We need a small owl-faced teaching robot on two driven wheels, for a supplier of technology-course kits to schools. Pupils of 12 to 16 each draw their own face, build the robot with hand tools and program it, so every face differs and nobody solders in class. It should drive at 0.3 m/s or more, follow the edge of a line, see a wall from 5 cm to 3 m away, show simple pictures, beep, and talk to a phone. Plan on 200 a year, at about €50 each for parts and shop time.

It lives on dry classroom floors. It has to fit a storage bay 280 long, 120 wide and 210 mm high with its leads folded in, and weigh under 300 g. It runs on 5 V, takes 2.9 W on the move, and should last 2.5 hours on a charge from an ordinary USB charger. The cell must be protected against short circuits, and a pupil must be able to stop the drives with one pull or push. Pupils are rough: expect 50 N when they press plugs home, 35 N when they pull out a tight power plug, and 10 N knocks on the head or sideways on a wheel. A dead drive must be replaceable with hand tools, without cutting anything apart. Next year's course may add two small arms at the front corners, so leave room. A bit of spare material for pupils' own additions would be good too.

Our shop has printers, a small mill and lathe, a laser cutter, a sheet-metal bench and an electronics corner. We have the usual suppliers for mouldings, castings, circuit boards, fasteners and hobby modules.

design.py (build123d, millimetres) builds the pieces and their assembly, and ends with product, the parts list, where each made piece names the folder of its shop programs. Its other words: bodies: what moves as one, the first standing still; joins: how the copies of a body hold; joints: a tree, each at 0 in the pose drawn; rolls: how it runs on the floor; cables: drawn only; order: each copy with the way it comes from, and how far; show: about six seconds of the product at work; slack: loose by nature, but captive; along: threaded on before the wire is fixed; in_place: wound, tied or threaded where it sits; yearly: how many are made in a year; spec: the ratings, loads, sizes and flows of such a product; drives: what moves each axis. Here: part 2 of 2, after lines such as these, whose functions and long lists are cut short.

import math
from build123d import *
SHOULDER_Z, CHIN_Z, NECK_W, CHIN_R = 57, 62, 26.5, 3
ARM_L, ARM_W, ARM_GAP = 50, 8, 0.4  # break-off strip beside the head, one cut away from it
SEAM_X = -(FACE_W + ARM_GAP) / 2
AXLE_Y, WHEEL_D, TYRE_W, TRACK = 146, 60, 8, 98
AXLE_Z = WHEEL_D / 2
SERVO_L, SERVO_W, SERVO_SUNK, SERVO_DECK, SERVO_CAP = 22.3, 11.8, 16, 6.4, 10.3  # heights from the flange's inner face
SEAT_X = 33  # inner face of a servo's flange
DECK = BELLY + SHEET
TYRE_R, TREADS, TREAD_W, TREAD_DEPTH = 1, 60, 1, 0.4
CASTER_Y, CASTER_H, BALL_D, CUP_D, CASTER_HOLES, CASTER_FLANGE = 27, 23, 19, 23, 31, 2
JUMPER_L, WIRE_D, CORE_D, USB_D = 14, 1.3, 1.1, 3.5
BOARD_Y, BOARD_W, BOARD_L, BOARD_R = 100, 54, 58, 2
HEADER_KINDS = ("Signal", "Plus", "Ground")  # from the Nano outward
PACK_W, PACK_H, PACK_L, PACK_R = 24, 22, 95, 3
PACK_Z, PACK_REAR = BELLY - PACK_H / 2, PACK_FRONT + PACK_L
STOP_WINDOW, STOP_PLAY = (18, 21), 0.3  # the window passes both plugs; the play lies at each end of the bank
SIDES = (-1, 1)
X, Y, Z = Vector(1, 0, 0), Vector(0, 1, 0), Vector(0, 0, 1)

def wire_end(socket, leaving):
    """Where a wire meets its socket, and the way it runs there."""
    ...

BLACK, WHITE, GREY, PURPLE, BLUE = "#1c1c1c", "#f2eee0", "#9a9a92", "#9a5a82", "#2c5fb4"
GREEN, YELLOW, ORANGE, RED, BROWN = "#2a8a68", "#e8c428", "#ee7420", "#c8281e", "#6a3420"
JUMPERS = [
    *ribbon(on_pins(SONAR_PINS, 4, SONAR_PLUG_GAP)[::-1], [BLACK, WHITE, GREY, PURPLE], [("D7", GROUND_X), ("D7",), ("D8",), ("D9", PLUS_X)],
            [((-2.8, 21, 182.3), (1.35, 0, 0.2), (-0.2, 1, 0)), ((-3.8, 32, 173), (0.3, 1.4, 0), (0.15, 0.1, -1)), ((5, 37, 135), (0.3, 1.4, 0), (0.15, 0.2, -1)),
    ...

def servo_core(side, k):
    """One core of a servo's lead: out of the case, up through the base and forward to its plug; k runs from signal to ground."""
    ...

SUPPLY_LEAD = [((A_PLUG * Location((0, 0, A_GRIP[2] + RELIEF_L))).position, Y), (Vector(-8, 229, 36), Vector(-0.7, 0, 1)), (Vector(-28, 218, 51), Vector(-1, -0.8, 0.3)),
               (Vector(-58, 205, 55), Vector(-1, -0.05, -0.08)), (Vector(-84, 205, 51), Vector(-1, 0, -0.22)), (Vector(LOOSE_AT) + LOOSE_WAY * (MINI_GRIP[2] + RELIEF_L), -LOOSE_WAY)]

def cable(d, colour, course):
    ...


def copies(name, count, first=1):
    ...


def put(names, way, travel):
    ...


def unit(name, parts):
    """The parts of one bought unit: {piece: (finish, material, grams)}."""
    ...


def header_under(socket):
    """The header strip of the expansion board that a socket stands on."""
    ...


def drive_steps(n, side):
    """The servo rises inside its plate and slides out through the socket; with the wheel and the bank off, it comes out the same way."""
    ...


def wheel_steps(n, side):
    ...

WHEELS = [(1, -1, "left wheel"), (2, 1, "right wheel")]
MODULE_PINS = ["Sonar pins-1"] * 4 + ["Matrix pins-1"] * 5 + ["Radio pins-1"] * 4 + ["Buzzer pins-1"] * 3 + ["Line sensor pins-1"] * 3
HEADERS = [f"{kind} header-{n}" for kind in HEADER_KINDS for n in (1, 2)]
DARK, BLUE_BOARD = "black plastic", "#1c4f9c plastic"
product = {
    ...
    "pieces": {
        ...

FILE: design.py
        **unit("Nano v3 controller module 5 V 20 mA, with a 1 A diode at its USB socket", {
            "Controller board": (BLUE_BOARD, "FR4", 3), "Controller chip": (DARK, "bakelite", 0.3),
            "Controller USB socket": ("nickel", "brass C260", 0.9), "Controller pins": (DARK, "PBT-GF30", 1)}),
        **unit("HC-SR04 ultrasonic ranging module 5 V 15 mA", {
            "Sonar board": (BLUE_BOARD, "FR4", 3), "Sonar can": ("aluminium", "aluminium 5052-H32", 1.5), "Sonar mesh": (DARK, "PA6", 0.3),
            "Sonar cone": ("brass", "brass C260", 0.4), "Sonar crystal": ("nickel", "steel DC01", 0.5), "Sonar chip": (DARK, "bakelite", 0.1), "Sonar pins": (DARK, "PBT-GF30", 0.3)}),
        **unit("MAX7219 8 x 8 red LED matrix module 5 V 150 mA", {
            "LED matrix block": (DARK, "PC", 7), "LED matrix lenses": ("#e4e0c0 plastic", "PC", 2), "Matrix board": ("#14583a plastic", "FR4", 5),
            "Matrix chip": (DARK, "bakelite", 2.8), "Matrix capacitor": (DARK, "aluminium 5052-H32", 0.2), "Matrix pins": (DARK, "PBT-GF30", 0.4)}),
        **unit("HC-06 Bluetooth serial module 5 V 40 mA", {"Radio board": (BLUE_BOARD, "FR4", 2), "Radio core": ("#14583a plastic", "FR4", 1.2), "Radio pins": (DARK, "PBT-GF30", 0.3)}),
        **unit("passive buzzer module with driver 5 V 30 mA", {"Buzzer board": (BLUE_BOARD, "FR4", 1.4), "Buzzer": (DARK, "PBT-GF30", 1.6), "Buzzer pins": (DARK, "PBT-GF30", 0.2)}),
        **unit("TCRT5000 line sensor module 5 V 20 mA", {
            "Line sensor board": (BLUE_BOARD, "FR4", 1.6), "Line sensor eye": (DARK, "PC", 0.5), "Line sensor trimmer": ("#2c6fd0 plastic", "PBT-GF30", 0.4), "Line sensor pins": (DARK, "PBT-GF30", 0.2)}),
        **unit("USB power bank 5 V 2.1 A, 2600 mAh 18650 cell with charger, short-circuit protection and thermistor", {"Power bank": ("white plastic", "ABS", 68)}),
        **unit("USB A plug of the supply lead", {"USB A plug": (f"{BLUE} plastic", "PVC", 3.5), "USB A shell": ("nickel", "steel DC01", 1.5)}),
        **unit("USB mini-B plug of the supply lead", {"USB mini plug": (f"{BLUE} plastic", "PVC", 1.8), "USB mini shell": ("nickel", "steel DC01", 0.5)}),
        **unit("USB mini-B receptacle, right-angle through-hole, 2 A", {"Supply socket": ("nickel", "brass C260", 1)}),
        **unit("pin header 1 x 11, 2.54 mm, 3 A, green", {"Signal header": (f"{GREEN} plastic", "PBT-GF30", 0.7)}),
        **unit("pin header 1 x 11, 2.54 mm, 3 A, red", {"Plus header": (f"{RED} plastic", "PBT-GF30", 0.7)}),
        **unit("pin header 1 x 11, 2.54 mm, 3 A, black", {"Ground header": (DARK, "PBT-GF30", 0.7)}),
        **unit("socket strip 1 x 15, 2.54 mm, 3 A", {"Controller socket": (DARK, "PBT-GF30", 1.2)}),
        **unit("JR 3-way plug of a servo lead", {"Servo plug": (DARK, "PA6", 0.2), "Servo contact": ("nickel", "phosphor bronze", 0.07)}),
        **unit("2.54 mm crimp socket of a jumper wire", {"Jumper socket": (DARK, "PA6", 0.06), "Jumper contact": ("nickel", "phosphor bronze", 0.07)}),
        **unit("releasable cable tie 3.6 x 150", {"Cable tie": ("white plastic", "PA6", 0.5)}),
        "Hub screw": {"bought": "ISO7045 M2x8"},
        "Servo screw": {"bought": "ISO7045 M2x8"},
        "Servo nut": {"bought": "ISO10511 M2"},
        "Board screw": {"bought": "ISO7045 M3x12"},
        "Board nut": {"bought": "ISO10511 M3"},
        "Shelf screw": {"bought": "ISO7045 M3x10"},
        "Shelf nut": {"bought": "ISO10511 M3"},
    },
    "bodies": {
        "chassis": ["Base-1"],
        **{name: [f"{piece}-{n}" for piece in ("Servo output", "Wheel hub", "Tyre", "Hub screw")] for n, side, name in WHEELS},
        "caster": ["Caster ball-1"],
    },
    "joins": [
        *[[piece, "Base-1", "glue"] for piece in ["Face plate-1", *copies("Face brace", 2), *copies("Servo plate", 2), *copies("Caster cheek", 2), *copies("Bank stop", 2), "Radio board-1", "Buzzer board-1"]],
        *[[piece, "Caster shelf-1", "glue"] for piece in copies("Caster cheek", 2)],
        *[[piece, "Face plate-1", "glue"] for piece in [*copies("Face brace", 2), *copies("Sonar can", 2), "LED matrix block-1"]],
        *[[piece, "Expansion board-1", "solder"] for piece in [*HEADERS, *copies("Controller socket", 2), "Supply socket-1"]],
        *[[tie, piece, "tie"] for tie in copies("Cable tie", 2) for piece in ("Power bank-1", "Base-1")],
        *[[f"Controller pins-{n}", f"Controller socket-{n}", "press"] for n in (1, 2)],
        ["USB A shell-1", "Power bank-1", "press"],
        *[[f"Servo contact-{3 * (n - 1) + k + 1}", f"{kind} header-{n}", "press"] for n in (1, 2) for k, kind in enumerate(HEADER_KINDS)],
        *[[f"Jumper contact-{2 * k + 1}", pins, "press"] for k, pins in enumerate(MODULE_PINS)],
        *[[f"Jumper contact-{2 * k + 2}", header_under(wire[1]), "press"] for k, wire in enumerate(JUMPERS)],
    ],
    "joints": [
        *[{"name": name, "type": "hinge", "on": "chassis", "moves": name, "at": [side * (SEAT_X + SERVO_CAP), AXLE_Y, AXLE_Z], "axis": [1, 0, 0]} for n, side, name in WHEELS],
        {"name": "caster", "type": "ball", "on": "chassis", "moves": "caster", "at": [0, CASTER_Y, BALL_D / 2], "axis": [1, 0, 0], "slack": True},
    ],
    "drives": [{"joint": name, "by": [f"Servo case-{n}", f"Servo output-{n}"], "rated": 0.04, "peak": 0.13, "speed": 660, "brake": False} for n, side, name in WHEELS],
    "rolls": {"along": [0, -1, 0], "wheels": [*[[name, f"Tyre-{n}"] for n, side, name in WHEELS], ["caster.turn", "Caster ball-1"]]},
    # Main rail: 5 V, 2.1 A from the power bank, through the blue lead (22 AWG), the expansion board's supply socket and its 2 A resettable fuse to both red headers.
    # It carries 0.6 A on the move, and 1.5 A when both servos start or stall; lead, contacts and fuse, 0.12 ohm together, then leave 4.8 V.
    # Controller rail: 4.7 V, 20 mA from the main rail, through a Schottky diode on the expansion board. The controller's own USB socket is for programming:
    # a computer there feeds the controller alone, and the diode keeps it from the servos.
    # Left servo (driver inside, 0.15 A running, 0.6 A at stall): its own lead to A0. Right servo: its own lead to D12. Neither has a brake or an encoder.
    # Sonar, 15 mA: four jumpers, echo on D7 and trigger on D8. Matrix, 150 mA: five jumpers, data on A1, select on A2 and clock on A3.
    # Radio, 40 mA: four jumpers, serial on D2 and D3. Buzzer, 30 mA: three jumpers, signal on D5. Line sensor, 20 mA: three jumpers to A4.
    "cables": [
        *[cable(WIRE_D, colour, course) for near, far, colour, course in JUMPERS],
        *[cable(CORE_D, colour, servo_core(side, k)) for side in SIDES for k, colour in enumerate((ORANGE, RED, BROWN))],
        cable(USB_D, BLUE, SUPPLY_LEAD),
    ],
    "order": [
        {"put": ["Base-1"]},
        put(copies("Servo plate", 2), -Z, 15),
        *[step for n, side, name in WHEELS for step in drive_steps(n, side)],
        {"group": "carriage", "steps": [
            {"put": ["Caster shelf-1"]},
            put(["Caster cup-1", "Caster ball-1"], -Z, 15), put(copies("Shelf screw", 2), -Z, 25), put(copies("Shelf nut", 2), Z, 15),
            put("Board spacer-5", -Z, 10), put([f"Line sensor {part}-1" for part in ("board", "eye", "trimmer", "pins")], -Z, 20),
            put("Board screw-5", -Z, 25), put("Board nut-5", Z, 15),
            *[put(f"Caster cheek-{n}", X * side, 10) for n, side in enumerate(SIDES, 1)]]},
        put("@carriage", -Z, 20),
        put(copies("Bank stop", 2), -Z, 15),
        put("Power bank-1", -Z, 35),
        {"put": copies("Cable tie", 2), "in_place": "tied"},
        {"group": "board", "steps": [{"put": ["Expansion board-1"]}, *[put(piece, Z, 15) for piece in HEADERS], put([*copies("Controller socket", 2), "Supply socket-1"], Z, 15)]},
        put(copies("Board spacer", 4), Z, 10), put("@board", Z, 20), put(copies("Board screw", 4), Z, 25), put(copies("Board nut", 4), -Z, 20),
        put(["Controller board-1", "Controller chip-1", "Controller USB socket-1", *copies("Controller pins", 2)], Z, 20),
        {"group": "face", "steps": [{"put": ["Face plate-1"]}, put(copies("Face brace", 2), Y, 10)]},
        put("@face", Z, 30),
        put(["Sonar board-1", *copies("Sonar can", 2), *copies("Sonar mesh", 2), *copies("Sonar cone", 2), "Sonar crystal-1", *copies("Sonar chip", 3), "Sonar pins-1"], Y, 20),
        put(["LED matrix block-1", "LED matrix lenses-1", "Matrix board-1", "Matrix chip-1", "Matrix capacitor-1", *copies("Matrix pins", 2)], Y, 20),
        put(["Radio board-1", "Radio core-1", "Radio pins-1"], Z, 20),
        put(["Buzzer board-1", "Buzzer-1", "Buzzer pins-1"], Z, 20),
        *[step for n, side, name in WHEELS for step in wheel_steps(n, side)],
        *[put([f"Servo plug-{n}", *copies("Servo contact", 3, 3 * n - 2)], Z, 20) for n in (1, 2)],
        *[put([f"Jumper {part}-{2 * k + end + 1}" for part in ("socket", "contact")], wire_end(wire[end], True)[1], 18) for k, wire in enumerate(JUMPERS) for end in (0, 1)],
        put(["USB A plug-1", "USB A shell-1"], Y, 20),
        put(["USB mini plug-1", "USB mini shell-1"], -X, 20),
    ],
    "show": [
        {"light": True, "seconds": 0.5},
        {"move": {"roll": 250}, "seconds": 2},
        {"light": False, "seconds": 0.4},
        {"light": True, "seconds": 0.4},
        {"move": {"roll": -60}, "seconds": 2},
        {"move": {"roll": 0}, "seconds": 0.8},
    ],
    "spec": {"grams": 285, "volts": 5, "watts": 2.9, "run_hours": 2.5, "loads": [
        {"on": "Base-1", "newtons": 50, "way": [0, 0, -1], "at": [0, BOARD_Y, DECK]},  # a hand presses plugs home
        {"on": "Face plate-1", "newtons": 10, "way": [0, 1, 0], "at": [SEAM_X - ARM_W / 2, 0, DECK + SHOULDER_Z]},  # a knock on the strip, which snaps it off at its bridge
        {"on": "Tyre-2", "newtons": 10, "way": [-1, 0, 0], "at": [(TRACK + TYRE_W) / 2, AXLE_Y, TYRE_R]},  # a knock on a wheel
        {"on": "Bank stop-2", "newtons": 35, "way": [0, 1, 0], "at": [(PACK_W + STOP_WINDOW[0]) / 4, PACK_REAR + STOP_PLAY, PACK_Z]},  # a tight USB A plug is pulled
    ]},
}
